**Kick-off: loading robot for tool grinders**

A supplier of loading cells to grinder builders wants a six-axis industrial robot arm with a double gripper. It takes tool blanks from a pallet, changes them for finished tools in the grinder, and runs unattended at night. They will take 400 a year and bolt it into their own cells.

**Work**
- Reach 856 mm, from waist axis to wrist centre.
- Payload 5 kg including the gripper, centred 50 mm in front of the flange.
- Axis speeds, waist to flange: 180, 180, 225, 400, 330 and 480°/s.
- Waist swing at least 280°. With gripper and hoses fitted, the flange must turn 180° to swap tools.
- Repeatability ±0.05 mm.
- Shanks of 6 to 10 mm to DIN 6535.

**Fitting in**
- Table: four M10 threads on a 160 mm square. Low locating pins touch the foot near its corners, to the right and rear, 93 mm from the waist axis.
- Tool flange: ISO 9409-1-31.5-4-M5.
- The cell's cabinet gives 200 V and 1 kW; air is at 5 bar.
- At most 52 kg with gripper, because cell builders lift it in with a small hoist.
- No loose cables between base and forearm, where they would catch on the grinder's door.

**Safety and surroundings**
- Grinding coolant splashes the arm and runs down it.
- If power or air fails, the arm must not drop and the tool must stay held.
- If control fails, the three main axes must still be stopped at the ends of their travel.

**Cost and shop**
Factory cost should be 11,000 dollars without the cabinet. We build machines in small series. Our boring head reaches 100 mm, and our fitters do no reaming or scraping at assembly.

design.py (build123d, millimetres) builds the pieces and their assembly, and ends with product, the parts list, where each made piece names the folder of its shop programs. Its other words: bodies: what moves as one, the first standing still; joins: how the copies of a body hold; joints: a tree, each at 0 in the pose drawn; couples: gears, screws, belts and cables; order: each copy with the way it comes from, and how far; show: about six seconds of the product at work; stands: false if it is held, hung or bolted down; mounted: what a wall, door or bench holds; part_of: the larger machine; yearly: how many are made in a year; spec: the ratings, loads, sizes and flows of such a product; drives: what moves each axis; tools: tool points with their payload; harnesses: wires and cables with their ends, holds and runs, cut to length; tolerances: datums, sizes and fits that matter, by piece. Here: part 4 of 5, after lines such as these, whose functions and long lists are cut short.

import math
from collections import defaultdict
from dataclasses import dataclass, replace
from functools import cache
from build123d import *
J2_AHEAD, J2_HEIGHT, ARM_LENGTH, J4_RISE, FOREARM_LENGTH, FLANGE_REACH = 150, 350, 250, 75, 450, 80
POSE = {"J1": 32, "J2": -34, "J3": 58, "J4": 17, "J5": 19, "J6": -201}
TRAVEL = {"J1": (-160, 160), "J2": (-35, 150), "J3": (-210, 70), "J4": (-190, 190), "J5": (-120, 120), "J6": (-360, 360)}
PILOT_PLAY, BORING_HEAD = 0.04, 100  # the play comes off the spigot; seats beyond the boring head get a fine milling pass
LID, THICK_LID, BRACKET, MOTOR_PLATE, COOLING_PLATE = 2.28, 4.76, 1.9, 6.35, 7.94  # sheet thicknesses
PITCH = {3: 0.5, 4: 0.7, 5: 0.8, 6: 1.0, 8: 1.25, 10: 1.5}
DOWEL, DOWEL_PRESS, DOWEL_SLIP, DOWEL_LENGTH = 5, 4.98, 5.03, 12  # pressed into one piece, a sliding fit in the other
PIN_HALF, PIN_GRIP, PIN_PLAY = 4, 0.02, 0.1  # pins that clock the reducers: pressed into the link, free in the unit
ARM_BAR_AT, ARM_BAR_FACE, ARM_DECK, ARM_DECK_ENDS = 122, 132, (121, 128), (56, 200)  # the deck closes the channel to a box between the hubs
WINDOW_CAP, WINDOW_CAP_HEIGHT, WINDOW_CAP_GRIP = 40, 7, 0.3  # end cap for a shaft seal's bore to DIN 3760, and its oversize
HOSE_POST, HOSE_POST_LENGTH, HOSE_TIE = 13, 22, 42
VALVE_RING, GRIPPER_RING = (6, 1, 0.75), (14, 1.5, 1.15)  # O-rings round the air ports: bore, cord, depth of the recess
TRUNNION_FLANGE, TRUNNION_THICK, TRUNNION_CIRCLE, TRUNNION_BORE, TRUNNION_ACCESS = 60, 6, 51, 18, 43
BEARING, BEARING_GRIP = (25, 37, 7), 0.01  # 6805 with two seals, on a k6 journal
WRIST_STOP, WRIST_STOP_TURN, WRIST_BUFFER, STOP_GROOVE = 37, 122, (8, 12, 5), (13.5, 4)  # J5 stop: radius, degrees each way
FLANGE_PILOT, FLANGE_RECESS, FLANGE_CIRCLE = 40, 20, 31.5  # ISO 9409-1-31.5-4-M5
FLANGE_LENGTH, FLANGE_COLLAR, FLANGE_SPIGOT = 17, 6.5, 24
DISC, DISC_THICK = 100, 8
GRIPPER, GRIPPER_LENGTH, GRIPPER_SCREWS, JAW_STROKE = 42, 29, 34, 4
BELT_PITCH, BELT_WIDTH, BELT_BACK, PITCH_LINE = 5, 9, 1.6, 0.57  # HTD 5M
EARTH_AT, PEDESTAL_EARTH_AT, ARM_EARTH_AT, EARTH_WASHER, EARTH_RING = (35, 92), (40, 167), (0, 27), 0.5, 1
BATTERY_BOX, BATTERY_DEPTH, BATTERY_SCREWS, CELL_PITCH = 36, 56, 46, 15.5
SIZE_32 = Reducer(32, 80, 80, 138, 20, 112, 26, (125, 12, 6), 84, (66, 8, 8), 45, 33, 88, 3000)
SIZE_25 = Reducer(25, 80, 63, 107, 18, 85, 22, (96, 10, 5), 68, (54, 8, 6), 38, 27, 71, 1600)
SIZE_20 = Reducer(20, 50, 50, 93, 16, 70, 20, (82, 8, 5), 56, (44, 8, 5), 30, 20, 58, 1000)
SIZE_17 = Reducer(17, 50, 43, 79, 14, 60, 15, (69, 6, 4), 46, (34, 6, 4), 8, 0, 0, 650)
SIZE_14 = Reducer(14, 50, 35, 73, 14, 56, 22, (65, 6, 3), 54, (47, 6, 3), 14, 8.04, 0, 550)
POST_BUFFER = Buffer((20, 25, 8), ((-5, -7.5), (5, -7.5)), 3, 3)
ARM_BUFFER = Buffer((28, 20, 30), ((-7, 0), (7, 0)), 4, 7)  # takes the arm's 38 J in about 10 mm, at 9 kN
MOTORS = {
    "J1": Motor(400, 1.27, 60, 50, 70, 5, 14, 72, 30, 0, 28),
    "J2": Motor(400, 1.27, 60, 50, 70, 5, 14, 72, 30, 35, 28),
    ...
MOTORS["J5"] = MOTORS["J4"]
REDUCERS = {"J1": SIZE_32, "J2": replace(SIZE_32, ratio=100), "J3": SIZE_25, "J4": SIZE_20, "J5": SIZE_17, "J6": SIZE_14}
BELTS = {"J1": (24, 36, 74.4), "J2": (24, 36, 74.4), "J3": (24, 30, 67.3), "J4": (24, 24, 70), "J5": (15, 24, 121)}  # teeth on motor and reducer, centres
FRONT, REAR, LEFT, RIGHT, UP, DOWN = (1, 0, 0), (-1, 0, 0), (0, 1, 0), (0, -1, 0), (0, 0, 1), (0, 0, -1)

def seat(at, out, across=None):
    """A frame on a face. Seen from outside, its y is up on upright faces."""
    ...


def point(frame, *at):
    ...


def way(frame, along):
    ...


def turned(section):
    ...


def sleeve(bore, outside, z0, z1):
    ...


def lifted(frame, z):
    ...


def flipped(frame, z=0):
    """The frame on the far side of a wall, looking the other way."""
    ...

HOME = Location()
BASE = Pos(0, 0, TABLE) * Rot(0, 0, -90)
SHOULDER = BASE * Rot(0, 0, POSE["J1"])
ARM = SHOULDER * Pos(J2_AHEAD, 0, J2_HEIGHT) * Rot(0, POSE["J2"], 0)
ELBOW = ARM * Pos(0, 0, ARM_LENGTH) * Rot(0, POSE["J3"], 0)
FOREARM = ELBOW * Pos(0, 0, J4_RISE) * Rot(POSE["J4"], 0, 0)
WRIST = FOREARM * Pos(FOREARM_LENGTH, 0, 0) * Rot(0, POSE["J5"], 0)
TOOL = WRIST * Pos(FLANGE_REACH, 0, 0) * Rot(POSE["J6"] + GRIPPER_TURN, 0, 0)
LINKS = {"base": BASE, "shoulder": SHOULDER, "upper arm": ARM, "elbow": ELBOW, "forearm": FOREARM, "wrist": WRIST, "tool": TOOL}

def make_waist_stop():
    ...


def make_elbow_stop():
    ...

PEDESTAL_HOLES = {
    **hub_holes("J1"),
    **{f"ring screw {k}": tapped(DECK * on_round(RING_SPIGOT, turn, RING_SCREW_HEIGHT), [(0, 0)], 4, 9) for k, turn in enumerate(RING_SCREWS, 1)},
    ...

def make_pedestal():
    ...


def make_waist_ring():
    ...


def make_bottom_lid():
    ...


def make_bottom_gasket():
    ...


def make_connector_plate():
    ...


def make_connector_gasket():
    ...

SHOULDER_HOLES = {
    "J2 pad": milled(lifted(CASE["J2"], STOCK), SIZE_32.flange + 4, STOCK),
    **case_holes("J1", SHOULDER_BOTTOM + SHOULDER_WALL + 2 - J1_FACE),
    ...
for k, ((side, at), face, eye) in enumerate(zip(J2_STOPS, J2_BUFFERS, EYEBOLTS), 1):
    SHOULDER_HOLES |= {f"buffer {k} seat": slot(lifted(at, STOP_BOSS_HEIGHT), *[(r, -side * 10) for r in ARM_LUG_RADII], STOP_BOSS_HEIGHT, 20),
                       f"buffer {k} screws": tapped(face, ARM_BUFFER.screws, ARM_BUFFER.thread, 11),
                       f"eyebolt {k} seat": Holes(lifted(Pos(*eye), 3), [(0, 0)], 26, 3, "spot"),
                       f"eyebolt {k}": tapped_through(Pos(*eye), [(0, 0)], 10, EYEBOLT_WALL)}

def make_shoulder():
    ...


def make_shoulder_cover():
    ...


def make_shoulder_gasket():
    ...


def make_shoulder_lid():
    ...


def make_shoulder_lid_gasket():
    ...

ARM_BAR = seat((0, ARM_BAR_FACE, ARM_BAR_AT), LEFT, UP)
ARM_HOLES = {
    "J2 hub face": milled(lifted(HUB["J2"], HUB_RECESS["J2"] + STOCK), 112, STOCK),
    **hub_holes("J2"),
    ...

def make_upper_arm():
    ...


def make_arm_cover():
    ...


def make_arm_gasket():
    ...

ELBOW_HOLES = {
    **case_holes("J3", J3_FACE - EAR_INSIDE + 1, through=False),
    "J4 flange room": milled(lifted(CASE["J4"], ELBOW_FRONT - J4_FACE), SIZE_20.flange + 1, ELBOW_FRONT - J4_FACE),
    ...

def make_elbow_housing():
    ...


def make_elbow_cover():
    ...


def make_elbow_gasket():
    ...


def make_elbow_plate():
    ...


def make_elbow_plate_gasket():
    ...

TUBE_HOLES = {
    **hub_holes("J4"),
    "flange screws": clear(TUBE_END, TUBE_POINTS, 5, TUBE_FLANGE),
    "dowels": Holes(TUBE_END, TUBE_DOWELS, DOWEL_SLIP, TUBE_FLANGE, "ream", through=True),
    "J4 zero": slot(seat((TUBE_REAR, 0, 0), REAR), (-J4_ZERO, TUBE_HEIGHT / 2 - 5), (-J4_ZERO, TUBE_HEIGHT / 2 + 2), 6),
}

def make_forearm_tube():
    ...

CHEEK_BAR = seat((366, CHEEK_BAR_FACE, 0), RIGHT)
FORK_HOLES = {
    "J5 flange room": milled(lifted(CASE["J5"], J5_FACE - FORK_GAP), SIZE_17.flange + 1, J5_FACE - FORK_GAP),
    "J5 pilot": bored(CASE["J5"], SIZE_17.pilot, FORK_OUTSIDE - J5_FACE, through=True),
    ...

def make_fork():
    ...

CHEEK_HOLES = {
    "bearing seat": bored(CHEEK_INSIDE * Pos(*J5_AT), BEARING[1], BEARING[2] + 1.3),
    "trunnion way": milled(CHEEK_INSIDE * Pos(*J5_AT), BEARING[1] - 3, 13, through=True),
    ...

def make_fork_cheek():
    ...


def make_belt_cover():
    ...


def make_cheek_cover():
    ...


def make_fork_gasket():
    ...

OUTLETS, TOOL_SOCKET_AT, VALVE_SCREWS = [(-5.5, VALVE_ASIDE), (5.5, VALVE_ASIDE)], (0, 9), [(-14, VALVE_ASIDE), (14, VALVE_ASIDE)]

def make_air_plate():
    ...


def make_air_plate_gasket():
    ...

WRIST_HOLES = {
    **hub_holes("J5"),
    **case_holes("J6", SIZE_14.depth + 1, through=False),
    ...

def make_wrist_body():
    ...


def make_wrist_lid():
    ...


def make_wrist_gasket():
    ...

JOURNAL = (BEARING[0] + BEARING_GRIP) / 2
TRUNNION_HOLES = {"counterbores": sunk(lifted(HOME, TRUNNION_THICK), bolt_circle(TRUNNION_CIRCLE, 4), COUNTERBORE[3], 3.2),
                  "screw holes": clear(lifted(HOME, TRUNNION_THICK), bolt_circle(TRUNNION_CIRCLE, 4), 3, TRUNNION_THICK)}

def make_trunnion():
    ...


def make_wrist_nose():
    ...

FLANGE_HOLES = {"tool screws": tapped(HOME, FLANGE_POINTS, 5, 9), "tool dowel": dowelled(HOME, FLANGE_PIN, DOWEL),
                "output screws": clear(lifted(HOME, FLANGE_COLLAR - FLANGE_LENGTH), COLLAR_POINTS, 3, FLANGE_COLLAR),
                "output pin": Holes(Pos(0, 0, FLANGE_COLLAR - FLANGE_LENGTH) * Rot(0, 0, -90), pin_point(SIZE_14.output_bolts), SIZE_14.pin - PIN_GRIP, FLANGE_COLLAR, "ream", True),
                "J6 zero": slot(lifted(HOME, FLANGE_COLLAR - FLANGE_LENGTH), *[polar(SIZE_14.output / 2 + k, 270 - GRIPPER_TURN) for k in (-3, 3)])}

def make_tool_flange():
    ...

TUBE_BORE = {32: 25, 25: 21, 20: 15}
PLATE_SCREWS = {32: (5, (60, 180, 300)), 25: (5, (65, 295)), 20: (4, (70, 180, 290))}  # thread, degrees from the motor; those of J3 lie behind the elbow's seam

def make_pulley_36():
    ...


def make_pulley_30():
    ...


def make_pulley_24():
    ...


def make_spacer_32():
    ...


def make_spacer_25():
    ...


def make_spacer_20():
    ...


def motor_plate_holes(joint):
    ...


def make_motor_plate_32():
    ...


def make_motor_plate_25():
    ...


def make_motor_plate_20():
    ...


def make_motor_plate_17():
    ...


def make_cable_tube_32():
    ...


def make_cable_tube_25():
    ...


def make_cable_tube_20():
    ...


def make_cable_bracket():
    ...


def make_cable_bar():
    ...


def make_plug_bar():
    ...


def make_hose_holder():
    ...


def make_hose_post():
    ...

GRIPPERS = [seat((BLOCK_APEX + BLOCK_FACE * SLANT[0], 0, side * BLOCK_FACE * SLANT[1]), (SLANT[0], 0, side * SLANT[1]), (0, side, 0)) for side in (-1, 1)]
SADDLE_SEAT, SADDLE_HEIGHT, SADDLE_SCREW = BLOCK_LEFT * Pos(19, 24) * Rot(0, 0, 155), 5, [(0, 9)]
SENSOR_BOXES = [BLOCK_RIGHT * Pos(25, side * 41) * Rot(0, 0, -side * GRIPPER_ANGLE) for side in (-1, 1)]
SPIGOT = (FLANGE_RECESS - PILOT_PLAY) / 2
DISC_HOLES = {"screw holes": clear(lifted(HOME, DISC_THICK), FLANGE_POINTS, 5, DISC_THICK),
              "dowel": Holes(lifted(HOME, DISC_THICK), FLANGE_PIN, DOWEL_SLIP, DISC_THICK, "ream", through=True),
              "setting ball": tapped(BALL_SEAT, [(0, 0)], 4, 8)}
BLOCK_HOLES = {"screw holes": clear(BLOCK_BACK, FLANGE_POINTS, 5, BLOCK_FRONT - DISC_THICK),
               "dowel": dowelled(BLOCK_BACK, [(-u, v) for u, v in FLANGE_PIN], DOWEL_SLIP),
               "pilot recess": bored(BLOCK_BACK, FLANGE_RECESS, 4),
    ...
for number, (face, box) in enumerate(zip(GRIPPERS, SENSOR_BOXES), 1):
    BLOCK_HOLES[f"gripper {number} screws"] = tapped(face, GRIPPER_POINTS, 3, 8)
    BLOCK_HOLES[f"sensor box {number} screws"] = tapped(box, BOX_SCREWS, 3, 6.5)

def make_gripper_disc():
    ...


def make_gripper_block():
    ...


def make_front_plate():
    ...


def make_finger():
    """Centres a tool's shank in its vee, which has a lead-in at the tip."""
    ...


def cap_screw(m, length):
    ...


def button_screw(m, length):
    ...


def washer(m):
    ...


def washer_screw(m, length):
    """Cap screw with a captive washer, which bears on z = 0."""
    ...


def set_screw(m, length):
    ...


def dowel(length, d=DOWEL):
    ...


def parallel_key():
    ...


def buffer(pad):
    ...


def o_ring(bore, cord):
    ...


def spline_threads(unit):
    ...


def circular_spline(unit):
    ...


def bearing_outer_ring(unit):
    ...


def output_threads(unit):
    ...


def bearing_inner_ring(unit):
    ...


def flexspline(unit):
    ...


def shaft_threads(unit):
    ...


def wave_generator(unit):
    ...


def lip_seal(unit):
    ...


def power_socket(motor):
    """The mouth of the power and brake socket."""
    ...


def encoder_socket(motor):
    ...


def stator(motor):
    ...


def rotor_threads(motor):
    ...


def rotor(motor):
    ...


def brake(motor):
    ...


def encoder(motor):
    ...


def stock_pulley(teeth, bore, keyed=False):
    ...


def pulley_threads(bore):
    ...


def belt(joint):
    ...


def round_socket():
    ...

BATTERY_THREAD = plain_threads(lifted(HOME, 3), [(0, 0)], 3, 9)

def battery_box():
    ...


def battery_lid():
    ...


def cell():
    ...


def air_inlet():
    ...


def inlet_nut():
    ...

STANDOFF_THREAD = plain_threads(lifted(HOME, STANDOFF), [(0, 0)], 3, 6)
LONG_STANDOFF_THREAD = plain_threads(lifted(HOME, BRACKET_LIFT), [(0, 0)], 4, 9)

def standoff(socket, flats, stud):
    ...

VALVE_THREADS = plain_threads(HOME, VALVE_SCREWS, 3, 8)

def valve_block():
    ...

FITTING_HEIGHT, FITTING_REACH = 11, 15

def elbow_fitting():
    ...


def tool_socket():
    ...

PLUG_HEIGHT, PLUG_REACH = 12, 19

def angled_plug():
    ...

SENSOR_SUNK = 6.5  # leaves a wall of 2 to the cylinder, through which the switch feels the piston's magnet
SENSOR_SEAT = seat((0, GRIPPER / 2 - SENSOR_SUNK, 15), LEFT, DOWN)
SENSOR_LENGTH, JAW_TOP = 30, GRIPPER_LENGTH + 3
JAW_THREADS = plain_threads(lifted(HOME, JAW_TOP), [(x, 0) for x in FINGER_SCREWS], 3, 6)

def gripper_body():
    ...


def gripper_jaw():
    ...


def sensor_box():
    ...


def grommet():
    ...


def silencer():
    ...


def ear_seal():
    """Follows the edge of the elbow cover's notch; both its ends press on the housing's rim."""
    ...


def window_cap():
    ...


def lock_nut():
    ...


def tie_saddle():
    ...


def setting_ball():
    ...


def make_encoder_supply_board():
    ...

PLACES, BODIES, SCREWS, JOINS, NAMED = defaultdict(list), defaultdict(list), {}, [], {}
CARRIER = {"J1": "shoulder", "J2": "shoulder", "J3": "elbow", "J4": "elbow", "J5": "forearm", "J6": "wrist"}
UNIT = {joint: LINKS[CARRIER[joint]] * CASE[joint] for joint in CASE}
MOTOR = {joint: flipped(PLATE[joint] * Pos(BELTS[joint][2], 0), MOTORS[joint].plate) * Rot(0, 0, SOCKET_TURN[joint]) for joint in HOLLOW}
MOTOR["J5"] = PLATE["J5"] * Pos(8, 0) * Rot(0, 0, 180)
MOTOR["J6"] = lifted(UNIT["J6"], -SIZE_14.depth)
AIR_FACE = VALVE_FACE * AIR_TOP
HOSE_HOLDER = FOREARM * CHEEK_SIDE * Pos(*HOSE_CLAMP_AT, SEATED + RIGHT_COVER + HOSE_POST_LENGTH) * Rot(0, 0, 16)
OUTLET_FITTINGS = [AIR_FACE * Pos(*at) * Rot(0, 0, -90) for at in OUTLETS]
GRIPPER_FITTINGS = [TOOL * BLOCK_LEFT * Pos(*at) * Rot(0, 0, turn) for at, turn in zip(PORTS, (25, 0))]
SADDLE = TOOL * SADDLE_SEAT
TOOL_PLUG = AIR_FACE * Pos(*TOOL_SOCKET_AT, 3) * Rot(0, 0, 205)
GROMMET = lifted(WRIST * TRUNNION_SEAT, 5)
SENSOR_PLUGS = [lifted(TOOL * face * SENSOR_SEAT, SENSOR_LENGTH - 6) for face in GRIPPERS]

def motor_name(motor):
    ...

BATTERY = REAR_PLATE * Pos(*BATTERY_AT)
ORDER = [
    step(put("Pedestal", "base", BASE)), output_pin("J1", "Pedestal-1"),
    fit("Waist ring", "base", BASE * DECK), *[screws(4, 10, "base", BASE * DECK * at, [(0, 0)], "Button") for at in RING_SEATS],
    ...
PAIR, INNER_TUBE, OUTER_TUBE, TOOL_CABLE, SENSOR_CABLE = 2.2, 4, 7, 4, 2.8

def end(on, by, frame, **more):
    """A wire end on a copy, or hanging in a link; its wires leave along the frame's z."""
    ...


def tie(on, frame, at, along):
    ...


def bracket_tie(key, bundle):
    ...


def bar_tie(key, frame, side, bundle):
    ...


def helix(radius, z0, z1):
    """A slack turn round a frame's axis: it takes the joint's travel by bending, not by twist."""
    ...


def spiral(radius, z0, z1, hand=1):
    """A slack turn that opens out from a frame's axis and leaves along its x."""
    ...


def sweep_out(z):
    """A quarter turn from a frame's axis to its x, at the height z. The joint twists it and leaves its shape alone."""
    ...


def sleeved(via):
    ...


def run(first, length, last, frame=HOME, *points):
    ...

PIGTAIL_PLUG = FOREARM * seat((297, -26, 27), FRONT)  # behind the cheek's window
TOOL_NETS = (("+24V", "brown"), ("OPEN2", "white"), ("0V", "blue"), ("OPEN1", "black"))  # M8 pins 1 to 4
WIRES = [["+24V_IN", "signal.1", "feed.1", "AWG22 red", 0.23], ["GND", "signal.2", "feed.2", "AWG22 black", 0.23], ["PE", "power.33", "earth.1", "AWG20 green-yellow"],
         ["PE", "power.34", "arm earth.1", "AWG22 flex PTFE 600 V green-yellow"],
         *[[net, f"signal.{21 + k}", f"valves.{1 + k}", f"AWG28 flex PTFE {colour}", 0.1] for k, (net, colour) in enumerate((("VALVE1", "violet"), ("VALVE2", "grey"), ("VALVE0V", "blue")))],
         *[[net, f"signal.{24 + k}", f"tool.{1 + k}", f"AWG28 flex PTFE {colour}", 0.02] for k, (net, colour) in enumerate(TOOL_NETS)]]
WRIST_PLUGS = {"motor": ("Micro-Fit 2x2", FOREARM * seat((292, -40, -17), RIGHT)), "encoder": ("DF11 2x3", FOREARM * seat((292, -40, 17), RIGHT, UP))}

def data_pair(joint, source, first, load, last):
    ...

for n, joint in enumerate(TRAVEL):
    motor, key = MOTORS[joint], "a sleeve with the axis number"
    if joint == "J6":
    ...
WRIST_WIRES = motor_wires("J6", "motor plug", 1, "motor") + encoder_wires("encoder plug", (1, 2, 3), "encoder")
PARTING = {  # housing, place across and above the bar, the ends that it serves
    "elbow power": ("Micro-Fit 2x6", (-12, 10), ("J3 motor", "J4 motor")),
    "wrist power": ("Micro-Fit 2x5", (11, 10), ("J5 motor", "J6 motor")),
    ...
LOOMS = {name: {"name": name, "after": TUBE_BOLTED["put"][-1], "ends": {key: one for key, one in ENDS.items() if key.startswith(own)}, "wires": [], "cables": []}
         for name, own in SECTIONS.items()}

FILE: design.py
for name, (by, at, _) in PARTING.items():
    for near, far, out in (("Base", "Arm", REAR), ("Arm", "Base", FRONT)):
        LOOMS[near]["ends"][name] = end("upper arm", by, ARM * ARM_BAR * seat((0, *at), out, LEFT), mates=f"{far}.{name}")
PINS_TAKEN = defaultdict(int)


def legs(source, first, load, last, pins=1):
    """The way from a pin in the pedestal to a pin of a load: for each section its loom, and the plug and pin at both ends."""
    stations = [(source, int(first))]
    for plug, (*_, serves) in PARTING.items():
        if load in serves:
            stations.append((plug, PINS_TAKEN[plug] + 1))
            PINS_TAKEN[plug] += pins
    return zip(LOOMS.values(), stations, [*stations[1:], (load, int(last))])


for net, source, load, *wire in WIRES:
    for loom, start, stop in legs(*source.split("."), *load.split(".")):
        loom["wires"].append([net, "{}.{}".format(*start), "{}.{}".format(*stop), *wire])
for n, joint in enumerate(TRAVEL):
    for loom, start, stop in legs("signal", 3 * n + 3, f"{joint} encoder", 4, pins=3):
        loom["cables"].append(data_pair(joint, *start, *stop))
for loom, start, stop in legs("air", 1, "valve air", 1):
    loom["cables"].append({"kind": "PU hose 4x2.5", "d": INNER_TUBE, "from": start[0], "to": stop[0]})

ARM_LOOM = ARM_BAR_FACE + BRACKET + 5.5  # the middle of the loom on the plug bar
PLUG_LEADS = {"elbow power": 54, "wrist power": 54, "elbow signal": 63, "wrist signal": 63, "air union": 69}
LOOMS["Base"] |= {
    "holds": {"tail": {"at": point(BASE, -72, 0, 62), "along": way(BASE, FRONT)}, "base": bracket_tie("base", 13), "J1": bracket_tie("J1", 13), "J2": bracket_tie("J2", 11),
              "arm low": bar_tie("arm bar", ARM * ARM_BAR, -1, 11)},
    "runs": [
        run("power", 82, "tail"),
        run("signal", 82, "tail"),
        run("air", 125, "tail", BASE, (-112, -26, 124), (-100, -12, 84)),
        run("supply", 76, "tail"),
        run("earth", 100, "tail"),
        run("feed", 80, "signal"),
        sleeved(run("tail", 230, "base", BASE, (-42, -16, 52), (-12, -44, 38), (28, -42, 32), (40, -12, 32), (16, 0, 40))),  # lets the connector plate be laid aside, with its board and fuse
        sleeved(run("base", 520, "J1", BASE, *helix(38, 100, 145), (0, 0, 178), (0, 0, 260))),
        run("J1", 160, "J1 motor", SHOULDER, (-8, -15, 362), (-35, -55, 355), (-65, -66, 335)),
        run("J1", 155, "J1 encoder", SHOULDER, (-12, -10, 368), (-42, -45, 370), (-68, -54, 353)),
        run("J1", 155, "J2 motor", SHOULDER, (4, -22, 366), (25, -62, 384), (52, -76, 386)),
        run("J1", 170, "J2 encoder", SHOULDER, (0, -28, 360), (22, -78, 366), (55, -95, 374)),
        sleeved(run("J1", 262, "J2", SHOULDER, (18, -6, 370), (70, -30, 380), (104, -62, 378), (128, -88, 368), (148, -72, 352))),
        sleeved(run("J2", 229, "arm low", ARM * seat((0, 0, 0), LEFT, UP), (0, 0, 40), *sweep_out(ARM_LOOM))),
        run("arm low", 57, "arm earth"),
        *[run("arm low", length, plug) for plug, length in PLUG_LEADS.items()],
    ],
}
LOOMS["Arm"] |= {
    "holds": {"arm high": bar_tie("arm bar", ARM * ARM_BAR, 1, 11), "J3": bracket_tie("J3", 11), "J4": bracket_tie("J4", 8), "forearm": bracket_tie("forearm", 8),
              "fork": {"at": point(FOREARM, 245, 0, 0), "along": way(FOREARM, FRONT)}},
    "runs": [
        *[run(plug, length, "arm high") for plug, length in PLUG_LEADS.items()],
        sleeved(run("J3", 280, "arm high", ARM * seat((0, 0, ARM_LENGTH), LEFT, DOWN), (0, 0, 30), *sweep_out(ARM_LOOM))),
        run("J3", 75, "J3 motor", ELBOW, (-3, -102, -6), (-8, -96, -17), (-9, -76, -13)),
        run("J3", 115, "J3 encoder", ELBOW, (3, -108, 6), (10, -112, 22), (8, -96, 30), (-8, -89, 16)),
        sleeved(run("J3", 342, "J4", ELBOW, (-2, -110, 9), (-9, -117, 36), (-18, -112, 70), (-26, -100, 100), (-32, -66, 108), (-62, -30, 107), (-94, -8, 96), (-88, 0, 77))),
        run("J4", 48, "J4 motor"),
        run("J4", 100, "J4 encoder"),
        sleeved(run("J4", 430, "forearm", FOREARM * seat((0, 0, 0), FRONT), (0, 0, 0), (0, 0, 86), *helix(28, 112, 144))),
        run("forearm", 75, "fork"),
        run("fork", 55, "valve air", FOREARM, (270, -3, 3)),
        run("fork", 75, "valves", FOREARM, (272, 2, 0), (292, 0, 8)),
        run("fork", 68, "tool", FOREARM, (268, -10, 12)),
        run("fork", 56, "J5 motor"),
        run("fork", 74, "J5 encoder", FOREARM, (272, -13, 3), (288, -28, 1)),
        run("fork", 75, "J6 motor", FOREARM, (277, -2, -13)),
        run("fork", 78, "J6 encoder", FOREARM, (272, -12, 10), (288, -18, 16)),
    ],
}
WRIST_LEADS = {
    "name": "Wrist", "after": NAMED["cheek bar"], "wires": WRIST_WIRES, "cables": [data_pair("J6", "encoder plug", 4, "encoder", 4)],
    "ends": {"motor": end(NAMED["J6", "stator"], "lead", MOTOR["J6"] * power_socket(MOTORS["J6"])), "encoder": end(NAMED["J6", "encoder"], "lead", MOTOR["J6"] * encoder_socket(MOTORS["J6"])),
             **{f"{part} plug": end("forearm", by, at, mates=f"Arm.J6 {part}") for part, (by, at) in WRIST_PLUGS.items()}},
    "holds": {"cheek": bar_tie("cheek bar", FOREARM * CHEEK_BAR, -1, 4), "cheek front": bar_tie("cheek bar", FOREARM * CHEEK_BAR, 1, 4),
              "grommet": {"by": "Grommet-1", "at": point(GROMMET, 0, 0, 3), "along": way(GROMMET, UP)},
              "split": {"at": point(WRIST, -23, -23, 0), "along": way(WRIST, REAR)}},
    "runs": [run("motor plug", 55, "cheek"), run("encoder plug", 51, "cheek"),
             run("cheek", 82, "cheek front"),
             run("grommet", 235, "cheek front", FOREARM * seat((FOREARM_LENGTH, 0, 0), RIGHT, REAR), (1, 0, 55), *spiral(31, 62, 74)),
             run("grommet", 35, "split"),
             run("split", 75, "motor", WRIST, (-42, -21, 8), (-48, -10, 22)),
             run("split", 70, "encoder", WRIST, (-44, -22, -8), (-59, -12, -10))],
}
TOOL_PIGTAIL = {  # soldered on the bench; its plug goes through the valve window with the air plate
    "name": "Tool pigtail", "after": NAMED["Tool socket"],
    "ends": {"socket": end("Tool socket-1", "solder", flipped(AIR_FACE * Pos(*TOOL_SOCKET_AT), -8), pitch=1.5), "plug": end("forearm", "DF11 2x2", PIGTAIL_PLUG, mates="Arm.tool")},
    "runs": [run("socket", 95, "plug", FOREARM, (290, 10, 35), (312, 8, 32), (322, -10, 31), (315, -25, 28))],
    "wires": [[net, f"plug.{pin}", f"socket.{pin}", f"AWG28 flex PTFE {colour}", 0.02] for pin, (net, colour) in enumerate(TOOL_NETS, 1)],
}
BATTERY_LEAD = {
    "name": "Battery lead", "after": NAMED["Encoder supply board"],
    "ends": {"box": end("Battery box-1", "lead", flipped(BATTERY, 3 - BATTERY_DEPTH)), "board": {"board": "Encoder supply board-1", "ref": "J2"}},
    "runs": [run("box", 100, "board", BASE, (-86, 10, 114), (-92, -8, 92))],
    "wires": [["BAT_IN", "box.1", "board.1", "AWG26 red", 0.001], ["GND", "box.2", "board.2", "AWG26 black", 0.001]],
}
MOUTH, PLUG_TAIL = seat((FITTING_REACH, 0, FITTING_HEIGHT), FRONT), seat((PLUG_REACH, 0, PLUG_HEIGHT), FRONT)
JUNCTION, TERMINALS = (lifted(TOOL * box, 6.5) for box in SENSOR_BOXES)


def sensor_lead(name, signal, first, last, length, *points):
    cores = [[net, str(pin), str(pin), colour, 0.01] for pin, net, colour in ((1, "+24V", "brown"), (3, "0V", "blue"), (4, signal, "black"))]  # IEC 61076-2-104
    return {"name": name, "ends": {"switch": first, "box": last}, "runs": [run("switch", length, "box", TOOL, *points)],
            "cables": [{"kind": "3x0.14 black sensor cable, flex", "d": SENSOR_CABLE, "from": "switch", "to": "box", "cores": cores}]}


LOOP = [(360, -103, 30), (410, -105, 62), (455, -85, 102), (476, -45, 128), (486, 0, 146), (491, 50, 146), (508, 86, 122), (526, 96, 80), (545, 80, 15)]
GRIPPER_HOSES = {
    "name": "Gripper hoses",
    "ends": {**{f"outlet {k}": end(f"Elbow fitting-{k}", "fitting", at * MOUTH) for k, at in enumerate(OUTLET_FITTINGS, 1)},
             **{f"gripper {k}": end(f"Elbow fitting-{k + 2}", "fitting", at * MOUTH) for k, at in enumerate(GRIPPER_FITTINGS, 1)},
             "plug": end("Tool socket-1", "M8 4", TOOL_PLUG * PLUG_TAIL, drawn="Tool plug-1"),
             "box": end("Sensor junction box-1", "mould", JUNCTION * seat((-13, 0, -3), REAR))},
    "holds": {"holder": tie("Hose holder-1", HOSE_HOLDER, (HOSE_TIE, 0, -6.5), FRONT), "saddle": tie("Tie saddle-1", SADDLE, (0, 0, SADDLE_HEIGHT + 7), (1, 0, -0.25))},
    "runs": [run("outlet 1", 150, "holder", FOREARM, (279, -58, 66), (278, -90, 42), (294, -101, 13)),
             run("outlet 2", 148, "holder", FOREARM, (290, -58, 67), (286, -89, 44), (298, -100, 16)),
             run("plug", 174, "holder", FOREARM, (260, -25, 72), (267, -62, 61), (274, -91, 33), (294, -101, 10)),
             {"via": run("holder", 560, "saddle", FOREARM, *LOOP), "cover": "white ties"},
             run("saddle", 42, "gripper 1"),
             run("saddle", 35, "gripper 2"),
             run("saddle", 190, "box", TOOL, (36, 42, -6), (38, 47, -30), (22, 36, -56), (4, 12, -63), (-2, -12, -68))],
    # The braid is stainless steel
    "cables": [*[{"kind": "grey braided PU hose 6x4", "d": OUTER_TUBE, "from": f"outlet {k}", "to": f"gripper {k}"} for k in (1, 2)],
               {"kind": "4x0.14 grey robot cable", "d": TOOL_CABLE, "from": "plug", "to": "box",
                "cores": [[net, str(pin), str(pin), colour, 0.02] for pin, (net, colour) in enumerate(TOOL_NETS, 1)]}],
}
SENSOR_LEADS = [
    sensor_lead("Switch lead 1", "OPEN1", end("Proximity switch-1", "M8 4", SENSOR_PLUGS[0] * PLUG_TAIL, drawn="Sensor plug-1"),
                end("Sensor junction box-1", "mould", JUNCTION * seat((-13, 0, 3), REAR)), 80, (-18, -8, -72), (-12, -30, -66), (2, -33, -62)),
    sensor_lead("Switch lead 2", "OPEN2", end("Proximity switch-2", "M8 4", SENSOR_PLUGS[1] * PLUG_TAIL, drawn="Sensor plug-2"),
                end("Sensor terminal box-1", "mould", TERMINALS * seat((-13, 0, -3), REAR)), 75, (-18, -6, 72), (-12, -22, 62), (2, -25, 60)),
    sensor_lead("Switch link", "OPEN2", end("Sensor junction box-1", "mould", JUNCTION * seat((9, 6.5, 0), LEFT)),
                end("Sensor terminal box-1", "mould", TERMINALS * seat((9, -6.5, 0), RIGHT)), 70),
]
HARNESSES = [*LOOMS.values(), WRIST_LEADS, TOOL_PIGTAIL, BATTERY_LEAD, GRIPPER_HOSES, *SENSOR_LEADS]


def copies(name, piece):
    return [at * piece for at in PLACES[name]]


if __name__ == "__main__":
    assembly = Compound(children=[
        PLACES["Pedestal"][0] * make_pedestal(),  # Pedestal-1
        PLACES["Waist ring"][0] * make_waist_ring(),  # Waist ring-1
        PLACES["Waist stop"][0] * make_waist_stop(),  # Waist stop-1
        *copies("Post buffer", buffer(POST_BUFFER)),  # Post buffer
        *copies("Dowel 4x8", dowel(2 * PIN_HALF, SIZE_32.pin)),  # Dowel 4x8
        *copies("Dowel 3x8", dowel(2 * PIN_HALF, SIZE_14.pin)),  # Dowel 3x8
        PLACES["Shoulder"][0] * make_shoulder(),  # Shoulder-1
        *copies("Arm buffer", buffer(ARM_BUFFER)),  # Arm buffer
        *copies("Eyebolt plug", set_screw(10, 10)),  # Eyebolt plug
        PLACES["Size 32 ratio 80 circular spline"][0] * circular_spline(SIZE_32),  # Size 32 ratio 80 circular spline-1
        PLACES["Size 32 ratio 80 crossed roller outer ring"][0] * bearing_outer_ring(SIZE_32),  # Size 32 ratio 80 crossed roller outer ring-1
        PLACES["Size 32 ratio 80 lip seal"][0] * lip_seal(SIZE_32),  # Size 32 ratio 80 lip seal-1
        PLACES["Size 32 ratio 80 crossed roller inner ring"][0] * bearing_inner_ring(SIZE_32),  # Size 32 ratio 80 crossed roller inner ring-1
        PLACES["Size 32 ratio 80 flexspline"][0] * flexspline(SIZE_32),  # Size 32 ratio 80 flexspline-1
        PLACES["Size 32 ratio 80 wave generator"][0] * wave_generator(SIZE_32),  # Size 32 ratio 80 wave generator-1
        *copies("Size 32 O-ring", o_ring(SIZE_32.pilot - 3, 2)),  # Size 32 O-ring
        *copies("Cap screw M5x25, thread lock", cap_screw(5, 25)),  # Cap screw M5x25, thread lock
        PLACES["Size 32 ratio 100 circular spline"][0] * circular_spline(SIZE_32),  # Size 32 ratio 100 circular spline-1
        PLACES["Size 32 ratio 100 crossed roller outer ring"][0] * bearing_outer_ring(SIZE_32),  # Size 32 ratio 100 crossed roller outer ring-1
        PLACES["Size 32 ratio 100 lip seal"][0] * lip_seal(SIZE_32),  # Size 32 ratio 100 lip seal-1
        PLACES["Size 32 ratio 100 crossed roller inner ring"][0] * bearing_inner_ring(SIZE_32),  # Size 32 ratio 100 crossed roller inner ring-1
        PLACES["Size 32 ratio 100 flexspline"][0] * flexspline(SIZE_32),  # Size 32 ratio 100 flexspline-1
        PLACES["Size 32 ratio 100 wave generator"][0] * wave_generator(SIZE_32),  # Size 32 ratio 100 wave generator-1
        *copies("Hollow pulley 36T", make_pulley_36()),  # Hollow pulley 36T
        *copies("Cap screw M3x16, thread lock", cap_screw(3, 16)),  # Cap screw M3x16, thread lock
        *copies("Size 32 belt", belt("J1")),  # Size 32 belt
        *copies("Size 32 spacer", make_spacer_32()),  # Size 32 spacer
        *copies("Washer screw M5x40, thread lock", washer_screw(5, 40)),  # Washer screw M5x40, thread lock
        *copies("Parallel key", parallel_key()),  # Parallel key
        *copies("Size 32 motor plate", make_motor_plate_32()),  # Size 32 motor plate
        PLACES["400 W motor stator"][0] * stator(MOTORS["J1"]),  # 400 W motor stator-1
        PLACES["400 W motor encoder"][0] * encoder(MOTORS["J1"]),  # 400 W motor encoder-1
        PLACES["400 W motor rotor"][0] * rotor(MOTORS["J1"]),  # 400 W motor rotor-1
        *copies("Cap screw M5x12, thread lock", cap_screw(5, 12)),  # Cap screw M5x12, thread lock
        *copies("Pulley 24T bore 14", stock_pulley(24, 14, keyed=True)),  # Pulley 24T bore 14
        *copies("Set screw, thread lock", set_screw(4, 6)),  # Set screw, thread lock
        *copies("Cable bracket", make_cable_bracket()),  # Cable bracket
        *copies("Button screw M4x8, thread lock", button_screw(4, 8)),  # Button screw M4x8, thread lock
        PLACES["400 W brake motor stator"][0] * stator(MOTORS["J2"]),  # 400 W brake motor stator-1
        PLACES["400 W brake motor encoder"][0] * encoder(MOTORS["J2"]),  # 400 W brake motor encoder-1
        PLACES["400 W brake motor brake"][0] * brake(MOTORS["J2"]),  # 400 W brake motor brake-1
        PLACES["400 W brake motor rotor"][0] * rotor(MOTORS["J2"]),  # 400 W brake motor rotor-1
        *copies("Size 32 cable tube", make_cable_tube_32()),  # Size 32 cable tube
        *copies("Cap screw M8x25, thread lock", cap_screw(8, 25)),  # Cap screw M8x25, thread lock
        PLACES["Upper arm"][0] * make_upper_arm(),  # Upper arm-1
        PLACES["Elbow stop"][0] * make_elbow_stop(),  # Elbow stop-1
        PLACES["Plug bar"][0] * make_plug_bar(),  # Plug bar-1
        *copies("Toothed washer", sleeve(4.3, 8, 0, EARTH_WASHER)),  # Toothed washer
        *copies("Earth screw", button_screw(4, 6)),  # Earth screw
        PLACES["Elbow housing"][0] * make_elbow_housing(),  # Elbow housing-1
        PLACES["Size 25 ratio 80 circular spline"][0] * circular_spline(SIZE_25),  # Size 25 ratio 80 circular spline-1
        PLACES["Size 25 ratio 80 crossed roller outer ring"][0] * bearing_outer_ring(SIZE_25),  # Size 25 ratio 80 crossed roller outer ring-1
        PLACES["Size 25 ratio 80 lip seal"][0] * lip_seal(SIZE_25),  # Size 25 ratio 80 lip seal-1
        PLACES["Size 25 ratio 80 crossed roller inner ring"][0] * bearing_inner_ring(SIZE_25),  # Size 25 ratio 80 crossed roller inner ring-1
        PLACES["Size 25 ratio 80 flexspline"][0] * flexspline(SIZE_25),  # Size 25 ratio 80 flexspline-1
        PLACES["Size 25 ratio 80 wave generator"][0] * wave_generator(SIZE_25),  # Size 25 ratio 80 wave generator-1
        PLACES["Size 25 O-ring"][0] * o_ring(SIZE_25.pilot - 3, 2),  # Size 25 O-ring-1
        PLACES["Size 20 ratio 50 circular spline"][0] * circular_spline(SIZE_20),  # Size 20 ratio 50 circular spline-1
        PLACES["Size 20 ratio 50 crossed roller outer ring"][0] * bearing_outer_ring(SIZE_20),  # Size 20 ratio 50 crossed roller outer ring-1
        PLACES["Size 20 ratio 50 lip seal"][0] * lip_seal(SIZE_20),  # Size 20 ratio 50 lip seal-1
        PLACES["Size 20 ratio 50 crossed roller inner ring"][0] * bearing_inner_ring(SIZE_20),  # Size 20 ratio 50 crossed roller inner ring-1
        PLACES["Size 20 ratio 50 flexspline"][0] * flexspline(SIZE_20),  # Size 20 ratio 50 flexspline-1
        PLACES["Size 20 ratio 50 wave generator"][0] * wave_generator(SIZE_20),  # Size 20 ratio 50 wave generator-1
        PLACES["Size 20 O-ring"][0] * o_ring(SIZE_20.pilot - 3, 2),  # Size 20 O-ring-1
        PLACES["Hollow pulley 30T"][0] * make_pulley_30(),  # Hollow pulley 30T-1
        PLACES["Size 25 spacer"][0] * make_spacer_25(),  # Size 25 spacer-1
        PLACES["Size 25 belt"][0] * belt("J3"),  # Size 25 belt-1
        PLACES["Size 25 motor plate"][0] * make_motor_plate_25(),  # Size 25 motor plate-1
        PLACES["300 W brake motor stator"][0] * stator(MOTORS["J3"]),  # 300 W brake motor stator-1
        PLACES["300 W brake motor encoder"][0] * encoder(MOTORS["J3"]),  # 300 W brake motor encoder-1
        PLACES["300 W brake motor brake"][0] * brake(MOTORS["J3"]),  # 300 W brake motor brake-1
        PLACES["300 W brake motor rotor"][0] * rotor(MOTORS["J3"]),  # 300 W brake motor rotor-1
        PLACES["Hollow pulley 24T"][0] * make_pulley_24(),  # Hollow pulley 24T-1
        PLACES["Size 20 spacer"][0] * make_spacer_20(),  # Size 20 spacer-1
        *copies("Washer screw M4x35, thread lock", washer_screw(4, 35)),  # Washer screw M4x35, thread lock
        PLACES["Size 20 belt"][0] * belt("J4"),  # Size 20 belt-1
        PLACES["Size 20 motor plate"][0] * make_motor_plate_20(),  # Size 20 motor plate-1
        *copies("100 W brake motor stator", stator(MOTORS["J4"])),  # 100 W brake motor stator
        *copies("100 W brake motor encoder", encoder(MOTORS["J4"])),  # 100 W brake motor encoder
        *copies("100 W brake motor brake", brake(MOTORS["J4"])),  # 100 W brake motor brake
        *copies("100 W brake motor rotor", rotor(MOTORS["J4"])),  # 100 W brake motor rotor
        *copies("Cap screw M4x12, thread lock", cap_screw(4, 12)),  # Cap screw M4x12, thread lock
        *copies("Pulley 24T bore 8", stock_pulley(24, 8)),  # Pulley 24T bore 8
        PLACES["Size 25 cable tube"][0] * make_cable_tube_25(),  # Size 25 cable tube-1
        PLACES["Size 20 cable tube"][0] * make_cable_tube_20(),  # Size 20 cable tube-1
        PLACES["Window cap"][0] * window_cap(),  # Window cap-1
        PLACES["Elbow plate gasket"][0] * make_elbow_plate_gasket(),  # Elbow plate gasket-1
        PLACES["Elbow plate"][0] * make_elbow_plate(),  # Elbow plate-1
        *copies("Button screw M4x10, thread lock", button_screw(4, 10)),  # Button screw M4x10, thread lock
        *copies("Button screw M6x12, thread lock", button_screw(6, 12)),  # Button screw M6x12, thread lock
        *copies("Cap screw M6x25, thread lock", cap_screw(6, 25)),  # Cap screw M6x25, thread lock
        PLACES["Forearm tube"][0] * make_forearm_tube(),  # Forearm tube-1
        *copies("Cap screw M5x20, thread lock", cap_screw(5, 20)),  # Cap screw M5x20, thread lock
        PLACES["Fork"][0] * make_fork(),  # Fork-1
        *copies("Dowel 5x12", dowel(DOWEL_LENGTH)),  # Dowel 5x12
        PLACES["Size 17 ratio 50 circular spline"][0] * circular_spline(SIZE_17),  # Size 17 ratio 50 circular spline-1
        PLACES["Size 17 ratio 50 crossed roller outer ring"][0] * bearing_outer_ring(SIZE_17),  # Size 17 ratio 50 crossed roller outer ring-1
        PLACES["Size 17 ratio 50 lip seal"][0] * lip_seal(SIZE_17),  # Size 17 ratio 50 lip seal-1
        PLACES["Size 17 ratio 50 crossed roller inner ring"][0] * bearing_inner_ring(SIZE_17),  # Size 17 ratio 50 crossed roller inner ring-1
        PLACES["Size 17 ratio 50 flexspline"][0] * flexspline(SIZE_17),  # Size 17 ratio 50 flexspline-1
        PLACES["Size 17 ratio 50 wave generator"][0] * wave_generator(SIZE_17),  # Size 17 ratio 50 wave generator-1
        PLACES["Size 17 O-ring"][0] * o_ring(SIZE_17.pilot - 3, 2),  # Size 17 O-ring-1
        *copies("Cap screw M4x16, thread lock", cap_screw(4, 16)),  # Cap screw M4x16, thread lock
        PLACES["Size 17 motor plate"][0] * make_motor_plate_17(),  # Size 17 motor plate-1
        *copies("Washer screw M4x16, thread lock", washer_screw(4, 16)),  # Washer screw M4x16, thread lock
        PLACES["Pulley 15T bore 8"][0] * stock_pulley(15, 8),  # Pulley 15T bore 8-1
        PLACES["Size 17 belt"][0] * belt("J5"),  # Size 17 belt-1
        PLACES["Wrist body"][0] * make_wrist_body(),  # Wrist body-1
        PLACES["Size 14 ratio 50 circular spline"][0] * circular_spline(SIZE_14),  # Size 14 ratio 50 circular spline-1
        PLACES["Size 14 ratio 50 crossed roller outer ring"][0] * bearing_outer_ring(SIZE_14),  # Size 14 ratio 50 crossed roller outer ring-1
        PLACES["Size 14 ratio 50 lip seal"][0] * lip_seal(SIZE_14),  # Size 14 ratio 50 lip seal-1
        PLACES["Size 14 ratio 50 crossed roller inner ring"][0] * bearing_inner_ring(SIZE_14),  # Size 14 ratio 50 crossed roller inner ring-1

        PLACES["Size 14 ratio 50 flexspline"][0] * flexspline(SIZE_14),  # Size 14 ratio 50 flexspline-1
        PLACES["Size 14 ratio 50 wave generator"][0] * wave_generator(SIZE_14),  # Size 14 ratio 50 wave generator-1
        PLACES["Size 14 O-ring"][0] * o_ring(SIZE_14.pilot - 3, 2),  # Size 14 O-ring-1
        PLACES["50 W motor stator"][0] * stator(MOTORS["J6"]),  # 50 W motor stator-1
        PLACES["50 W motor encoder"][0] * encoder(MOTORS["J6"]),  # 50 W motor encoder-1
        PLACES["50 W motor rotor"][0] * rotor(MOTORS["J6"]),  # 50 W motor rotor-1
        PLACES["Wrist nose"][0] * make_wrist_nose(),  # Wrist nose-1
        *copies("Cap screw M3x30, thread lock", cap_screw(3, 30)),  # Cap screw M3x30, thread lock
        PLACES["Flange O-ring"][0] * o_ring(*GRIPPER_RING[:2]),  # Flange O-ring-1
        PLACES["Tool flange"][0] * make_tool_flange(),  # Tool flange-1
        *copies("Cap screw M3x12, thread lock", cap_screw(3, 12)),  # Cap screw M3x12, thread lock
        PLACES["Trunnion"][0] * make_trunnion(),  # Trunnion-1
        *copies("Cap screw M3x8, thread lock", cap_screw(3, 8)),  # Cap screw M3x8, thread lock
        PLACES["Wrist stop buffer"][0] * sleeve(*WRIST_BUFFER[:2], 0, WRIST_BUFFER[2]),  # Wrist stop buffer-1
        PLACES["Cheek bearing inner ring"][0] * sleeve(BEARING[0], 28.8, 0, BEARING[2]),  # Cheek bearing inner ring-1
        PLACES["Cheek bearing outer ring"][0] * sleeve(28.9, BEARING[1], 0, BEARING[2]),  # Cheek bearing outer ring-1
        PLACES["Fork cheek"][0] * make_fork_cheek(),  # Fork cheek-1
        *copies("Cap screw M5x16, thread lock", cap_screw(5, 16)),  # Cap screw M5x16, thread lock
        PLACES["Grommet"][0] * grommet(),  # Grommet-1
        PLACES["Cable bar"][0] * make_cable_bar(),  # Cable bar-1
        PLACES["Valve block"][0] * valve_block(),  # Valve block-1
        *copies("Valve O-ring", o_ring(*VALVE_RING[:2])),  # Valve O-ring
        PLACES["Air plate"][0] * make_air_plate(),  # Air plate-1
        PLACES["Tool socket"][0] * tool_socket(),  # Tool socket-1
        *copies("Elbow fitting", elbow_fitting()),  # Elbow fitting
        PLACES["Air plate gasket"][0] * make_air_plate_gasket(),  # Air plate gasket-1
        PLACES["Bottom lid"][0] * make_bottom_lid(),  # Bottom lid-1
        *copies("Button screw M4x6, thread lock", button_screw(4, 6)),  # Button screw M4x6, thread lock
        *copies("Standoff", standoff(STANDOFF_THREAD, 5.5, 4)),  # Standoff
        *copies("Long standoff", standoff(LONG_STANDOFF_THREAD, 7, 7)),  # Long standoff
        PLACES["Encoder supply board"][0] * make_encoder_supply_board(),  # Encoder supply board-1
        *copies("Cap screw M3x6, thread lock", cap_screw(3, 6)),  # Cap screw M3x6, thread lock
        PLACES["Bottom gasket"][0] * make_bottom_gasket(),  # Bottom gasket-1
        *copies("Button screw M4x12, thread lock", button_screw(4, 12)),  # Button screw M4x12, thread lock
        PLACES["Connector plate"][0] * make_connector_plate(),  # Connector plate-1
        PLACES["Air inlet"][0] * air_inlet(),  # Air inlet-1
        PLACES["Air inlet nut"][0] * inlet_nut(),  # Air inlet nut-1
        PLACES["Power socket"][0] * round_socket(),  # Power socket-1
        PLACES["Signal socket"][0] * round_socket(),  # Signal socket-1
        PLACES["Battery box"][0] * battery_box(),  # Battery box-1
        *copies("Cap screw M3x6", cap_screw(3, 6)),  # Cap screw M3x6
        PLACES["Exhaust silencer"][0] * silencer(),  # Exhaust silencer-1
        PLACES["Connector gasket"][0] * make_connector_gasket(),  # Connector gasket-1
        PLACES["Shoulder lid gasket"][0] * make_shoulder_lid_gasket(),  # Shoulder lid gasket-1
        PLACES["Shoulder lid"][0] * make_shoulder_lid(),  # Shoulder lid-1
        *copies("Button screw M4x16, thread lock", button_screw(4, 16)),  # Button screw M4x16, thread lock
        PLACES["Shoulder gasket"][0] * make_shoulder_gasket(),  # Shoulder gasket-1
        PLACES["Shoulder cover"][0] * make_shoulder_cover(),  # Shoulder cover-1
        PLACES["Arm gasket"][0] * make_arm_gasket(),  # Arm gasket-1
        PLACES["Arm cover"][0] * make_arm_cover(),  # Arm cover-1
        PLACES["Elbow gasket"][0] * make_elbow_gasket(),  # Elbow gasket-1
        PLACES["Elbow cover"][0] * make_elbow_cover(),  # Elbow cover-1
        PLACES["Ear seal"][0] * ear_seal(),  # Ear seal-1
        *copies("Fork gasket", make_fork_gasket()),  # Fork gasket
        PLACES["Belt cover"][0] * make_belt_cover(),  # Belt cover-1
        PLACES["Cheek cover"][0] * make_cheek_cover(),  # Cheek cover-1
        PLACES["Wrist gasket"][0] * make_wrist_gasket(),  # Wrist gasket-1
        PLACES["Wrist lid"][0] * make_wrist_lid(),  # Wrist lid-1
        *copies("Cell", cell()),  # Cell
        PLACES["Battery lid"][0] * battery_lid(),  # Battery lid-1
        PLACES["Cap screw M3x10"][0] * cap_screw(3, 10),  # Cap screw M3x10-1
        *copies("Foot washer", washer(10)),  # Foot washer
        *copies("Foot bolt", cap_screw(10, 35)),  # Foot bolt
        *copies("Dowel 5x20", dowel(20)),  # Dowel 5x20
        PLACES["Gripper disc"][0] * make_gripper_disc(),  # Gripper disc-1
        PLACES["Gripper block"][0] * make_gripper_block(),  # Gripper block-1
        PLACES["Front plate"][0] * make_front_plate(),  # Front plate-1
        *copies("Cap screw M5x55, thread lock", cap_screw(5, 55)),  # Cap screw M5x55, thread lock
        *copies("Gripper body", gripper_body()),  # Gripper body
        *copies("Gripper jaw", gripper_jaw()),  # Gripper jaw
        *copies("Gripper O-ring", o_ring(*GRIPPER_RING[:2])),  # Gripper O-ring
        *copies("Finger", make_finger()),  # Finger
        *copies("Proximity switch", turned([(0, 0), (4, 0), (4, SENSOR_LENGTH), (0, SENSOR_LENGTH)])),  # Proximity switch
        *copies("Switch lock nut", lock_nut()),  # Switch lock nut
        *copies("Sensor plug", angled_plug()),  # Sensor plug
        PLACES["Sensor junction box"][0] * sensor_box(),  # Sensor junction box-1
        PLACES["Sensor terminal box"][0] * sensor_box(),  # Sensor terminal box-1
        PLACES["Setting ball"][0] * setting_ball(),  # Setting ball-1
        PLACES["Tie saddle"][0] * tie_saddle(),  # Tie saddle-1
        PLACES["Hose post"][0] * make_hose_post(),  # Hose post-1
        PLACES["Hose holder"][0] * make_hose_holder(),  # Hose holder-1
        PLACES["Cap screw M6x35, thread lock"][0] * cap_screw(6, 35),  # Cap screw M6x35, thread lock-1
        PLACES["Tool plug"][0] * angled_plug(),  # Tool plug-1
    ])


# ================================================================ product
YELLOW, CAST, SHEET = "#e8c51c paint", "aluminium A356", "steel DC01"  # the foundry also heat-treats the castings to T6


def threads(*groups):
    return [{"male": False, "d": g.thread, "pitch": PITCH[g.thread], "from": point(at, 0, 0, 0), "to": point(at, 0, 0, -g.thread_depth)} for g in groups for at in g.seats()]


def thread(d, pitch, z0, z1, male=True, frame=HOME):
    return [{"male": male, "d": d, "pitch": pitch, "from": point(frame, 0, 0, z0), "to": point(frame, 0, 0, z1)}]


def made(material, finish, *names):
    return {name: {"folder": name.lower().replace(" ", "_"), "material": material, "finish": finish} for name in names}


def bought(name, material, finish, grams, tapped_holes=None):
    return {"bought": name, "material": material, "finish": finish, "grams": round(grams, 1), **({"threads": tapped_holes} if tapped_holes else {})}


# Its spring (160 N, through a 1.5 : 1 wedge) grips, and 5 bar (245 N) opens, so the work stays held when air or power fails.
GRIPPER_UNIT = "pneumatic parallel gripper, normally closed by spring, 25 bore cylinder with piston magnet, jaws tied by rack and pinion"
BEARING_UNIT = "sealed deep groove ball bearing 6805-2RS C3, 25 x 37 x 7"
INLET_UNIT = "bulkhead union M16x1, G1/4 to 4 mm tube"
PIECES = {
    **made(CAST, YELLOW, "Pedestal", "Shoulder", "Shoulder cover", "Upper arm", "Arm cover", "Elbow housing", "Elbow cover", "Forearm tube", "Fork", "Fork cheek",
           "Belt cover", "Cheek cover", "Wrist body"),
    **made("mild steel S235", YELLOW, "Bottom lid", "Connector plate", "Shoulder lid", "Wrist lid"),
    **made(SHEET, YELLOW, "Elbow plate"),
    **made(SHEET, "zinc steel", "Cable bracket", "Cable bar", "Plug bar"),
    **made("mild steel S235", "zinc steel", "Hose holder", "Waist stop", "Elbow stop", "Size 20 motor plate", "Size 17 motor plate"),
    **made("aluminium 6061-T6", "aluminium", "Size 32 motor plate", "Size 25 motor plate", *[f"Size {size} spacer" for size in PLATE_SCREWS]),
    **made("rubber NBR", "black rubber", "Bottom gasket", "Connector gasket", "Shoulder gasket", "Shoulder lid gasket", "Arm gasket", "Elbow gasket", "Elbow plate gasket",
           "Fork gasket", "Air plate gasket", "Wrist gasket"),
    **made("steel C45", "blackened steel", "Waist ring", "Trunnion", "Tool flange", "Finger"),
    **made("free-cutting steel 11SMnPb30", "zinc steel", "Hose post"),
    **made("aluminium 6061-T6", "aluminium", "Hollow pulley 36T", "Hollow pulley 30T", "Hollow pulley 24T", "Gripper disc"),
    **made("aluminium 6061-T6", "black anodised", "Wrist nose", "Air plate", "Gripper block"),
    **made("stainless steel 304", "stainless steel", "Front plate"),
    **made("acetal (POM)", "white plastic", *[f"Size {size} cable tube" for size in TUBE_BORE]),
    **made("FR4", "green plastic", "Encoder supply board"),
    **SCREWS,
    "Set screw, thread lock": {"bought": "ISO4026 M4x6"},
    "Earth screw": {"bought": "ISO7380 M4x6"},
    "Foot bolt": {"bought": "ISO4762 M10x35", "finish": "zinc steel", "hosted": True},
    "Foot washer": {"bought": "ISO7089 M10", "finish": "zinc steel"},
    "Eyebolt plug": {"bought": "ISO4026 M10x10", "finish": YELLOW},
    "Dowel 3x8": {"bought": "ISO2338 3x8"},
    "Dowel 4x8": {"bought": "ISO2338 4x8"},
    "Dowel 5x12": {"bought": "ISO2338 5x12"},
    "Dowel 5x20": {"bought": "ISO2338 5x20"},
    "Cheek bearing inner ring": bought(BEARING_UNIT, "steel", "steel", 8),
    "Cheek bearing outer ring": bought(BEARING_UNIT, "steel", "steel", 14),
    "Cell": {"bought": "CELL AA"},
    "Switch lock nut": {"bought": "ISO4035 M8x1"},
    "Valve O-ring": {"bought": "ORING 6x1"},
    "Gripper O-ring": {"bought": "ORING 14x1.5"},
    "Flange O-ring": {"bought": "ORING 14x1.5"},
    "Parallel key": bought("parallel key DIN 6885 A 5 x 5 x 20", "steel", "steel", 3.7),
    "Toothed washer": bought("toothed lock washer DIN 6797 A 4.3", "spring steel", "zinc steel", 0.1),
    "Post buffer": bought("urethane buffer pad 20 x 25 x 8, 90 Shore A, with bushed screw holes", "TPU", "#e6e0cc plastic", 4),
    "Arm buffer": bought("urethane buffer block 28 x 20 x 30, 90 Shore A, with bushed screw holes", "TPU", "#e8622a plastic", 17),
    "Wrist stop buffer": bought("urethane buffer tube 12 x 8 x 5", "TPU", "black rubber", 0.4),
    "Window cap": bought(f"rubber-covered end cap {WINDOW_CAP} x {WINDOW_CAP_HEIGHT}", "rubber NBR", "black rubber", 10),
    "Ear seal": bought("self-adhesive closed-cell NBR foam strip 5 x 6", "NBR foam rubber", "black rubber", 1),
    "Exhaust silencer": bought("sintered bronze silencer and vent M5", "brass", "brass", 3, thread(5, 0.8, 0, -4.5)),
    "Power socket": bought("MIL-DTL-26482 flange socket 20-41, 600 V 7.5 A, key N", "aluminium", "dark grey paint", 45),
    "Signal socket": bought("MIL-DTL-26482 flange socket 20-41, 600 V 7.5 A, key W", "aluminium", "dark grey paint", 45),
    "Battery box": bought("panel battery holder for 4 AA cells, 6 V", "ABS", "black plastic", 30, threads(BATTERY_THREAD)),
    "Battery lid": bought("contact lid of the panel battery holder", "ABS", "black plastic", 5),
    "Air inlet": bought(INLET_UNIT, "brass", "nickel", 30, thread(13.157, 1.337, 12, 2, False) + thread(16, 1, 0, -12)),
    "Air inlet nut": bought("bulkhead nut M16x1", "brass", "nickel", 5, thread(16, 1, 0, -5, False)),
    "Standoff": bought("hexagon standoff M3 x 8, male and female", "brass", "brass", 1.6, threads(STANDOFF_THREAD) + thread(3, 0.5, 0, -4)),
    "Long standoff": bought("hexagon standoff M4 x 45, male and female", "steel", "zinc steel", 14, threads(LONG_STANDOFF_THREAD) + thread(4, 0.7, 0, -7)),
    "Valve block": bought("block of two 3/2 solenoid valves 24 V 1 W", "aluminium", "grey plastic", 40, threads(VALVE_THREADS)),
    "Elbow fitting": bought("push-in swivel elbow M5 to 6 mm tube", "PBT-GF30", "#3d5f8a plastic", 4, thread(5, 0.8, 0, -4)),
    "Tool socket": bought("M8 panel socket, 4-way", "brass", "nickel", 6, thread(8, 1, 0, -8) + thread(8, 1, 3, 9)),
    "Tool plug": bought("M8 angled plug, 4-way", "PA6", "black plastic", 4, thread(8, 1, 0, 6, False)),
    "Sensor plug": bought("M8 angled sensor plug, 4-way", "PA6", "#e8622a plastic", 4, thread(8, 1, 0, 6, False)),
    "Proximity switch": bought("magnetic proximity switch M8, for the piston's magnet, 24 V 10 mA", "stainless steel", "stainless steel", 10, thread(8, 1, 0, SENSOR_LENGTH)),
    "Sensor terminal box": bought("sensor terminal box, 24 V", "PA6", "#a89a14 plastic", 7),
    "Sensor junction box": bought("sensor junction box, 2 to 1, 24 V", "PA6", "black plastic", 7),
    "Gripper body": bought(GRIPPER_UNIT, "aluminium", "black anodised", 95, thread(8, 1, SENSOR_SUNK, 0, False, SENSOR_SEAT)),
    "Gripper jaw": bought(GRIPPER_UNIT, "steel", "steel", 12, threads(JAW_THREADS)),
    "Grommet": bought("split cable grommet 19 x 4 x 6", "rubber NBR", "black rubber", 1.7),
    "Tie saddle": bought("screwed cable tie saddle M3", "PA6", "black plastic", 0.6),
    "Setting ball": bought("tooling ball 13 on an M4 stem", "steel", "blackened steel", 15, thread(4, 0.7, 0, -6)),
}
for length in (10, 16):  # the lids' screws are painted over
    PIECES[f"Button screw M4x{length}, thread lock"]["finish"] = "#a88f1c paint"
for teeth, bore, grams in ((24, 14, 35), (24, 8, 38), (15, 8, 18)):
    PIECES[f"Pulley {teeth}T bore {bore}"] = bought(f"timing pulley HTD 5M, {teeth} teeth, bore {bore}", "aluminium", "aluminium", grams, threads(*pulley_threads(bore)))
for joint, (small, large, centres) in BELTS.items():
    length = BELT_PITCH * round(2 * centres / BELT_PITCH + (small + large) / 2)
    PIECES[f"Size {REDUCERS[joint].size} belt"] = bought(f"toothed belt HTD {length}-5M-{BELT_WIDTH}", "rubber", "black rubber", length / 30)
for unit in set(REDUCERS.values()):
    name, sold = unit.name, f"strain wave reducer size {unit.size}, ratio {unit.ratio}:1, with crossed roller bearing"
    PIECES |= {f"{name} circular spline": bought(sold, "steel", "steel", 0.25 * unit.grams, threads(*spline_threads(unit))),
               f"{name} crossed roller outer ring": bought(sold, "steel", "blackened steel", 0.32 * unit.grams),
               f"{name} crossed roller inner ring": bought(sold, "steel", "steel", 0.22 * unit.grams, threads(*output_threads(unit))),
               f"{name} flexspline": bought(sold, "steel", "steel", 0.03 * unit.grams),
               f"{name} wave generator": bought(sold, "steel", "steel", (0.18 if unit.back_circle else 0.1) * unit.grams, threads(*shaft_threads(unit))),
               f"{name} lip seal": bought(sold, "rubber FKM", "brown rubber", unit.size / 15),
               f"Size {unit.size} O-ring": {"bought": f"ORING {unit.pilot - 3}x2"}}
for motor in set(MOTORS.values()):
    name, section = motor_name(motor), motor.frame ** 2 / 1000
    # Watts and torque hold at 3000 rpm; 5000 is the top speed.
    sold = f"AC servo motor 200 V {motor.watts} W, {motor.torque} N m, 5000 rpm, with absolute encoder" + (f" and 24 V brake {1.5 if motor.large else 0.32} N m" if motor.brake else "")
    PIECES |= {f"{name} stator": bought(sold, "steel", "black paint", 3.4 * section * motor.stator),
               f"{name} rotor": bought(sold, "steel", "steel", 1.3 * section * motor.stator, threads(*rotor_threads(motor))),
               f"{name} encoder": bought(sold, "PA6", "red plastic", section * motor.encoder)}
    if motor.brake:
        PIECES[f"{name} brake"] = bought(sold, "steel", "dark grey paint", 450 if motor.large else 180)

CHAIN = list(LINKS)
AXES = {"J1": UP, "J2": LEFT, "J3": LEFT, "J4": FRONT, "J5": LEFT, "J6": FRONT}
# N m rated and peak, degrees a second. Rated is at most motor x ratio x 0.75; the amplifiers hold the peak to what the reducer bears.
RATINGS = {"J1": (114, 300, 180), "J2": (137, 330, 180), "J3": (71, 135, 225), "J4": (12, 36, 400), "J5": (16, 34, 330), "J6": (5.4, 18, 480)}
JOINTS, COUPLES, DRIVES = [], [], []
for on, moves, (joint, axis) in zip(CHAIN, CHAIN[1:], AXES.items()):
    along, centre = way(LINKS[moves], axis), point(UNIT[joint], 0, 0, REDUCERS[joint].height / 2)
    JOINTS += [{"name": joint, "type": "hinge", "on": on, "moves": moves, "at": centre, "axis": along, "range": [end - POSE[joint] for end in TRAVEL[joint]]},
               {"name": f"{joint} input", "type": "hinge", "on": CARRIER[joint], "moves": f"{joint} input", "at": point(UNIT[joint], 0, 0, 3 - REDUCERS[joint].depth), "axis": along}]
    COUPLES.append({"follows": f"{joint} input", "drive": joint, "ratio": REDUCERS[joint].ratio * (1 if CARRIER[joint] == moves else -1), "between": NAMED[joint, "mesh"], "unit": True})
    if joint in BELTS:
        JOINTS.append({"name": f"{joint} rotor", "type": "hinge", "on": CARRIER[joint], "moves": f"{joint} rotor", "at": point(MOTOR[joint], 0, 0, 0), "axis": along})
        COUPLES.append({"follows": f"{joint} rotor", "drive": f"{joint} input", "between": [NAMED[joint, "small pulley"], NAMED[joint, "large pulley"]], "belt": NAMED[joint, "belt"]})
    DRIVES.append({"joint": joint, "by": [NAMED[joint, "stator"], NAMED[joint, "rotor"]], **dict(zip(("rated", "peak", "speed"), RATINGS[joint])), "brake": bool(MOTORS[joint].brake)})
for number, face in enumerate(GRIPPERS, 1):
    first, second = (f"Gripper jaw-{2 * number - k}" for k in (1, 0))
    JOINTS += [{"name": f"jaw {number}{side}", "type": "slide", "on": "tool", "moves": f"jaw {number}{side}", "at": point(TOOL * face, 10 * sense, 0, GRIPPER_LENGTH - 3),
                "axis": way(TOOL * face, (sense, 0, 0)), "range": [0, JAW_STROKE]} for side, sense in (("a", 1), ("b", -1))]
    COUPLES.append({"follows": f"jaw {number}b", "drive": f"jaw {number}a", "ratio": 1, "between": [second, first], "unit": True})
    DRIVES.append({"joint": f"jaw {number}a", "by": [f"Gripper body-{number}", first], "rated": 180, "peak": 200, "speed": 60})

SEATS = {"Pedestal": PEDESTAL_HOLES, "Shoulder": SHOULDER_HOLES, "Upper arm": ARM_HOLES, "Elbow housing": ELBOW_HOLES, "Forearm tube": TUBE_HOLES, "Fork": FORK_HOLES,
         "Fork cheek": CHEEK_HOLES, "Wrist body": WRIST_HOLES, "Trunnion": TRUNNION_HOLES, "Tool flange": FLANGE_HOLES, "Gripper disc": DISC_HOLES, "Gripper block": BLOCK_HOLES,
         **{f"Size {REDUCERS[joint].size} motor plate": motor_plate_holes(joint) for joint in BELTS}}
TURNED_FITS = {"Trunnion": [(JOURNAL, 12, "js6"), ((TRUNNION_FLANGE - PILOT_PLAY) / 2, TRUNNION_THICK / 2, "js6")],  # radius, height, fit
               "Tool flange": [(FLANGE_PILOT / 2, -3, "h8"), (FLANGE_RECESS / 2, -3, "H7"), ((FLANGE_SPIGOT - PILOT_PLAY) / 2, -FLANGE_LENGTH - 1, "js7")],
               "Gripper disc": [(SPIGOT, -1, "js7"), (SPIGOT, DISC_THICK + 1, "js7")]}
TOLERANCES = {}
for name, table in SEATS.items():
    holes = [{"at": point(at, 0, 0, -min(one.depth / 2, 3)), "d": one.d, "size": "H7", "position": 0.03 if "dowel" in what or name == "Wrist body" else 0.04}
             | ({"size": "H8", "position": 0.06} if one.d > BORING_HEAD else {})
             for what, one in table.items() if one.kind in ("bore", "ream") for at in one.seats()]
    TOLERANCES[name] = {"general": "ISO 2768-mK", "features": [*holes, *[{"at": (r, 0, z), "size": size} for r, z, size in TURNED_FITS.get(name, [])]]}
FLOWS = [{"of": "air", "bar": 5, "in": point(fitting * MOUTH, 0, 0, -1), "out": point(TOOL * face, 0, 0, 3), "bore": 1.5} for fitting, face in zip(GRIPPER_FITTINGS, GRIPPERS)]
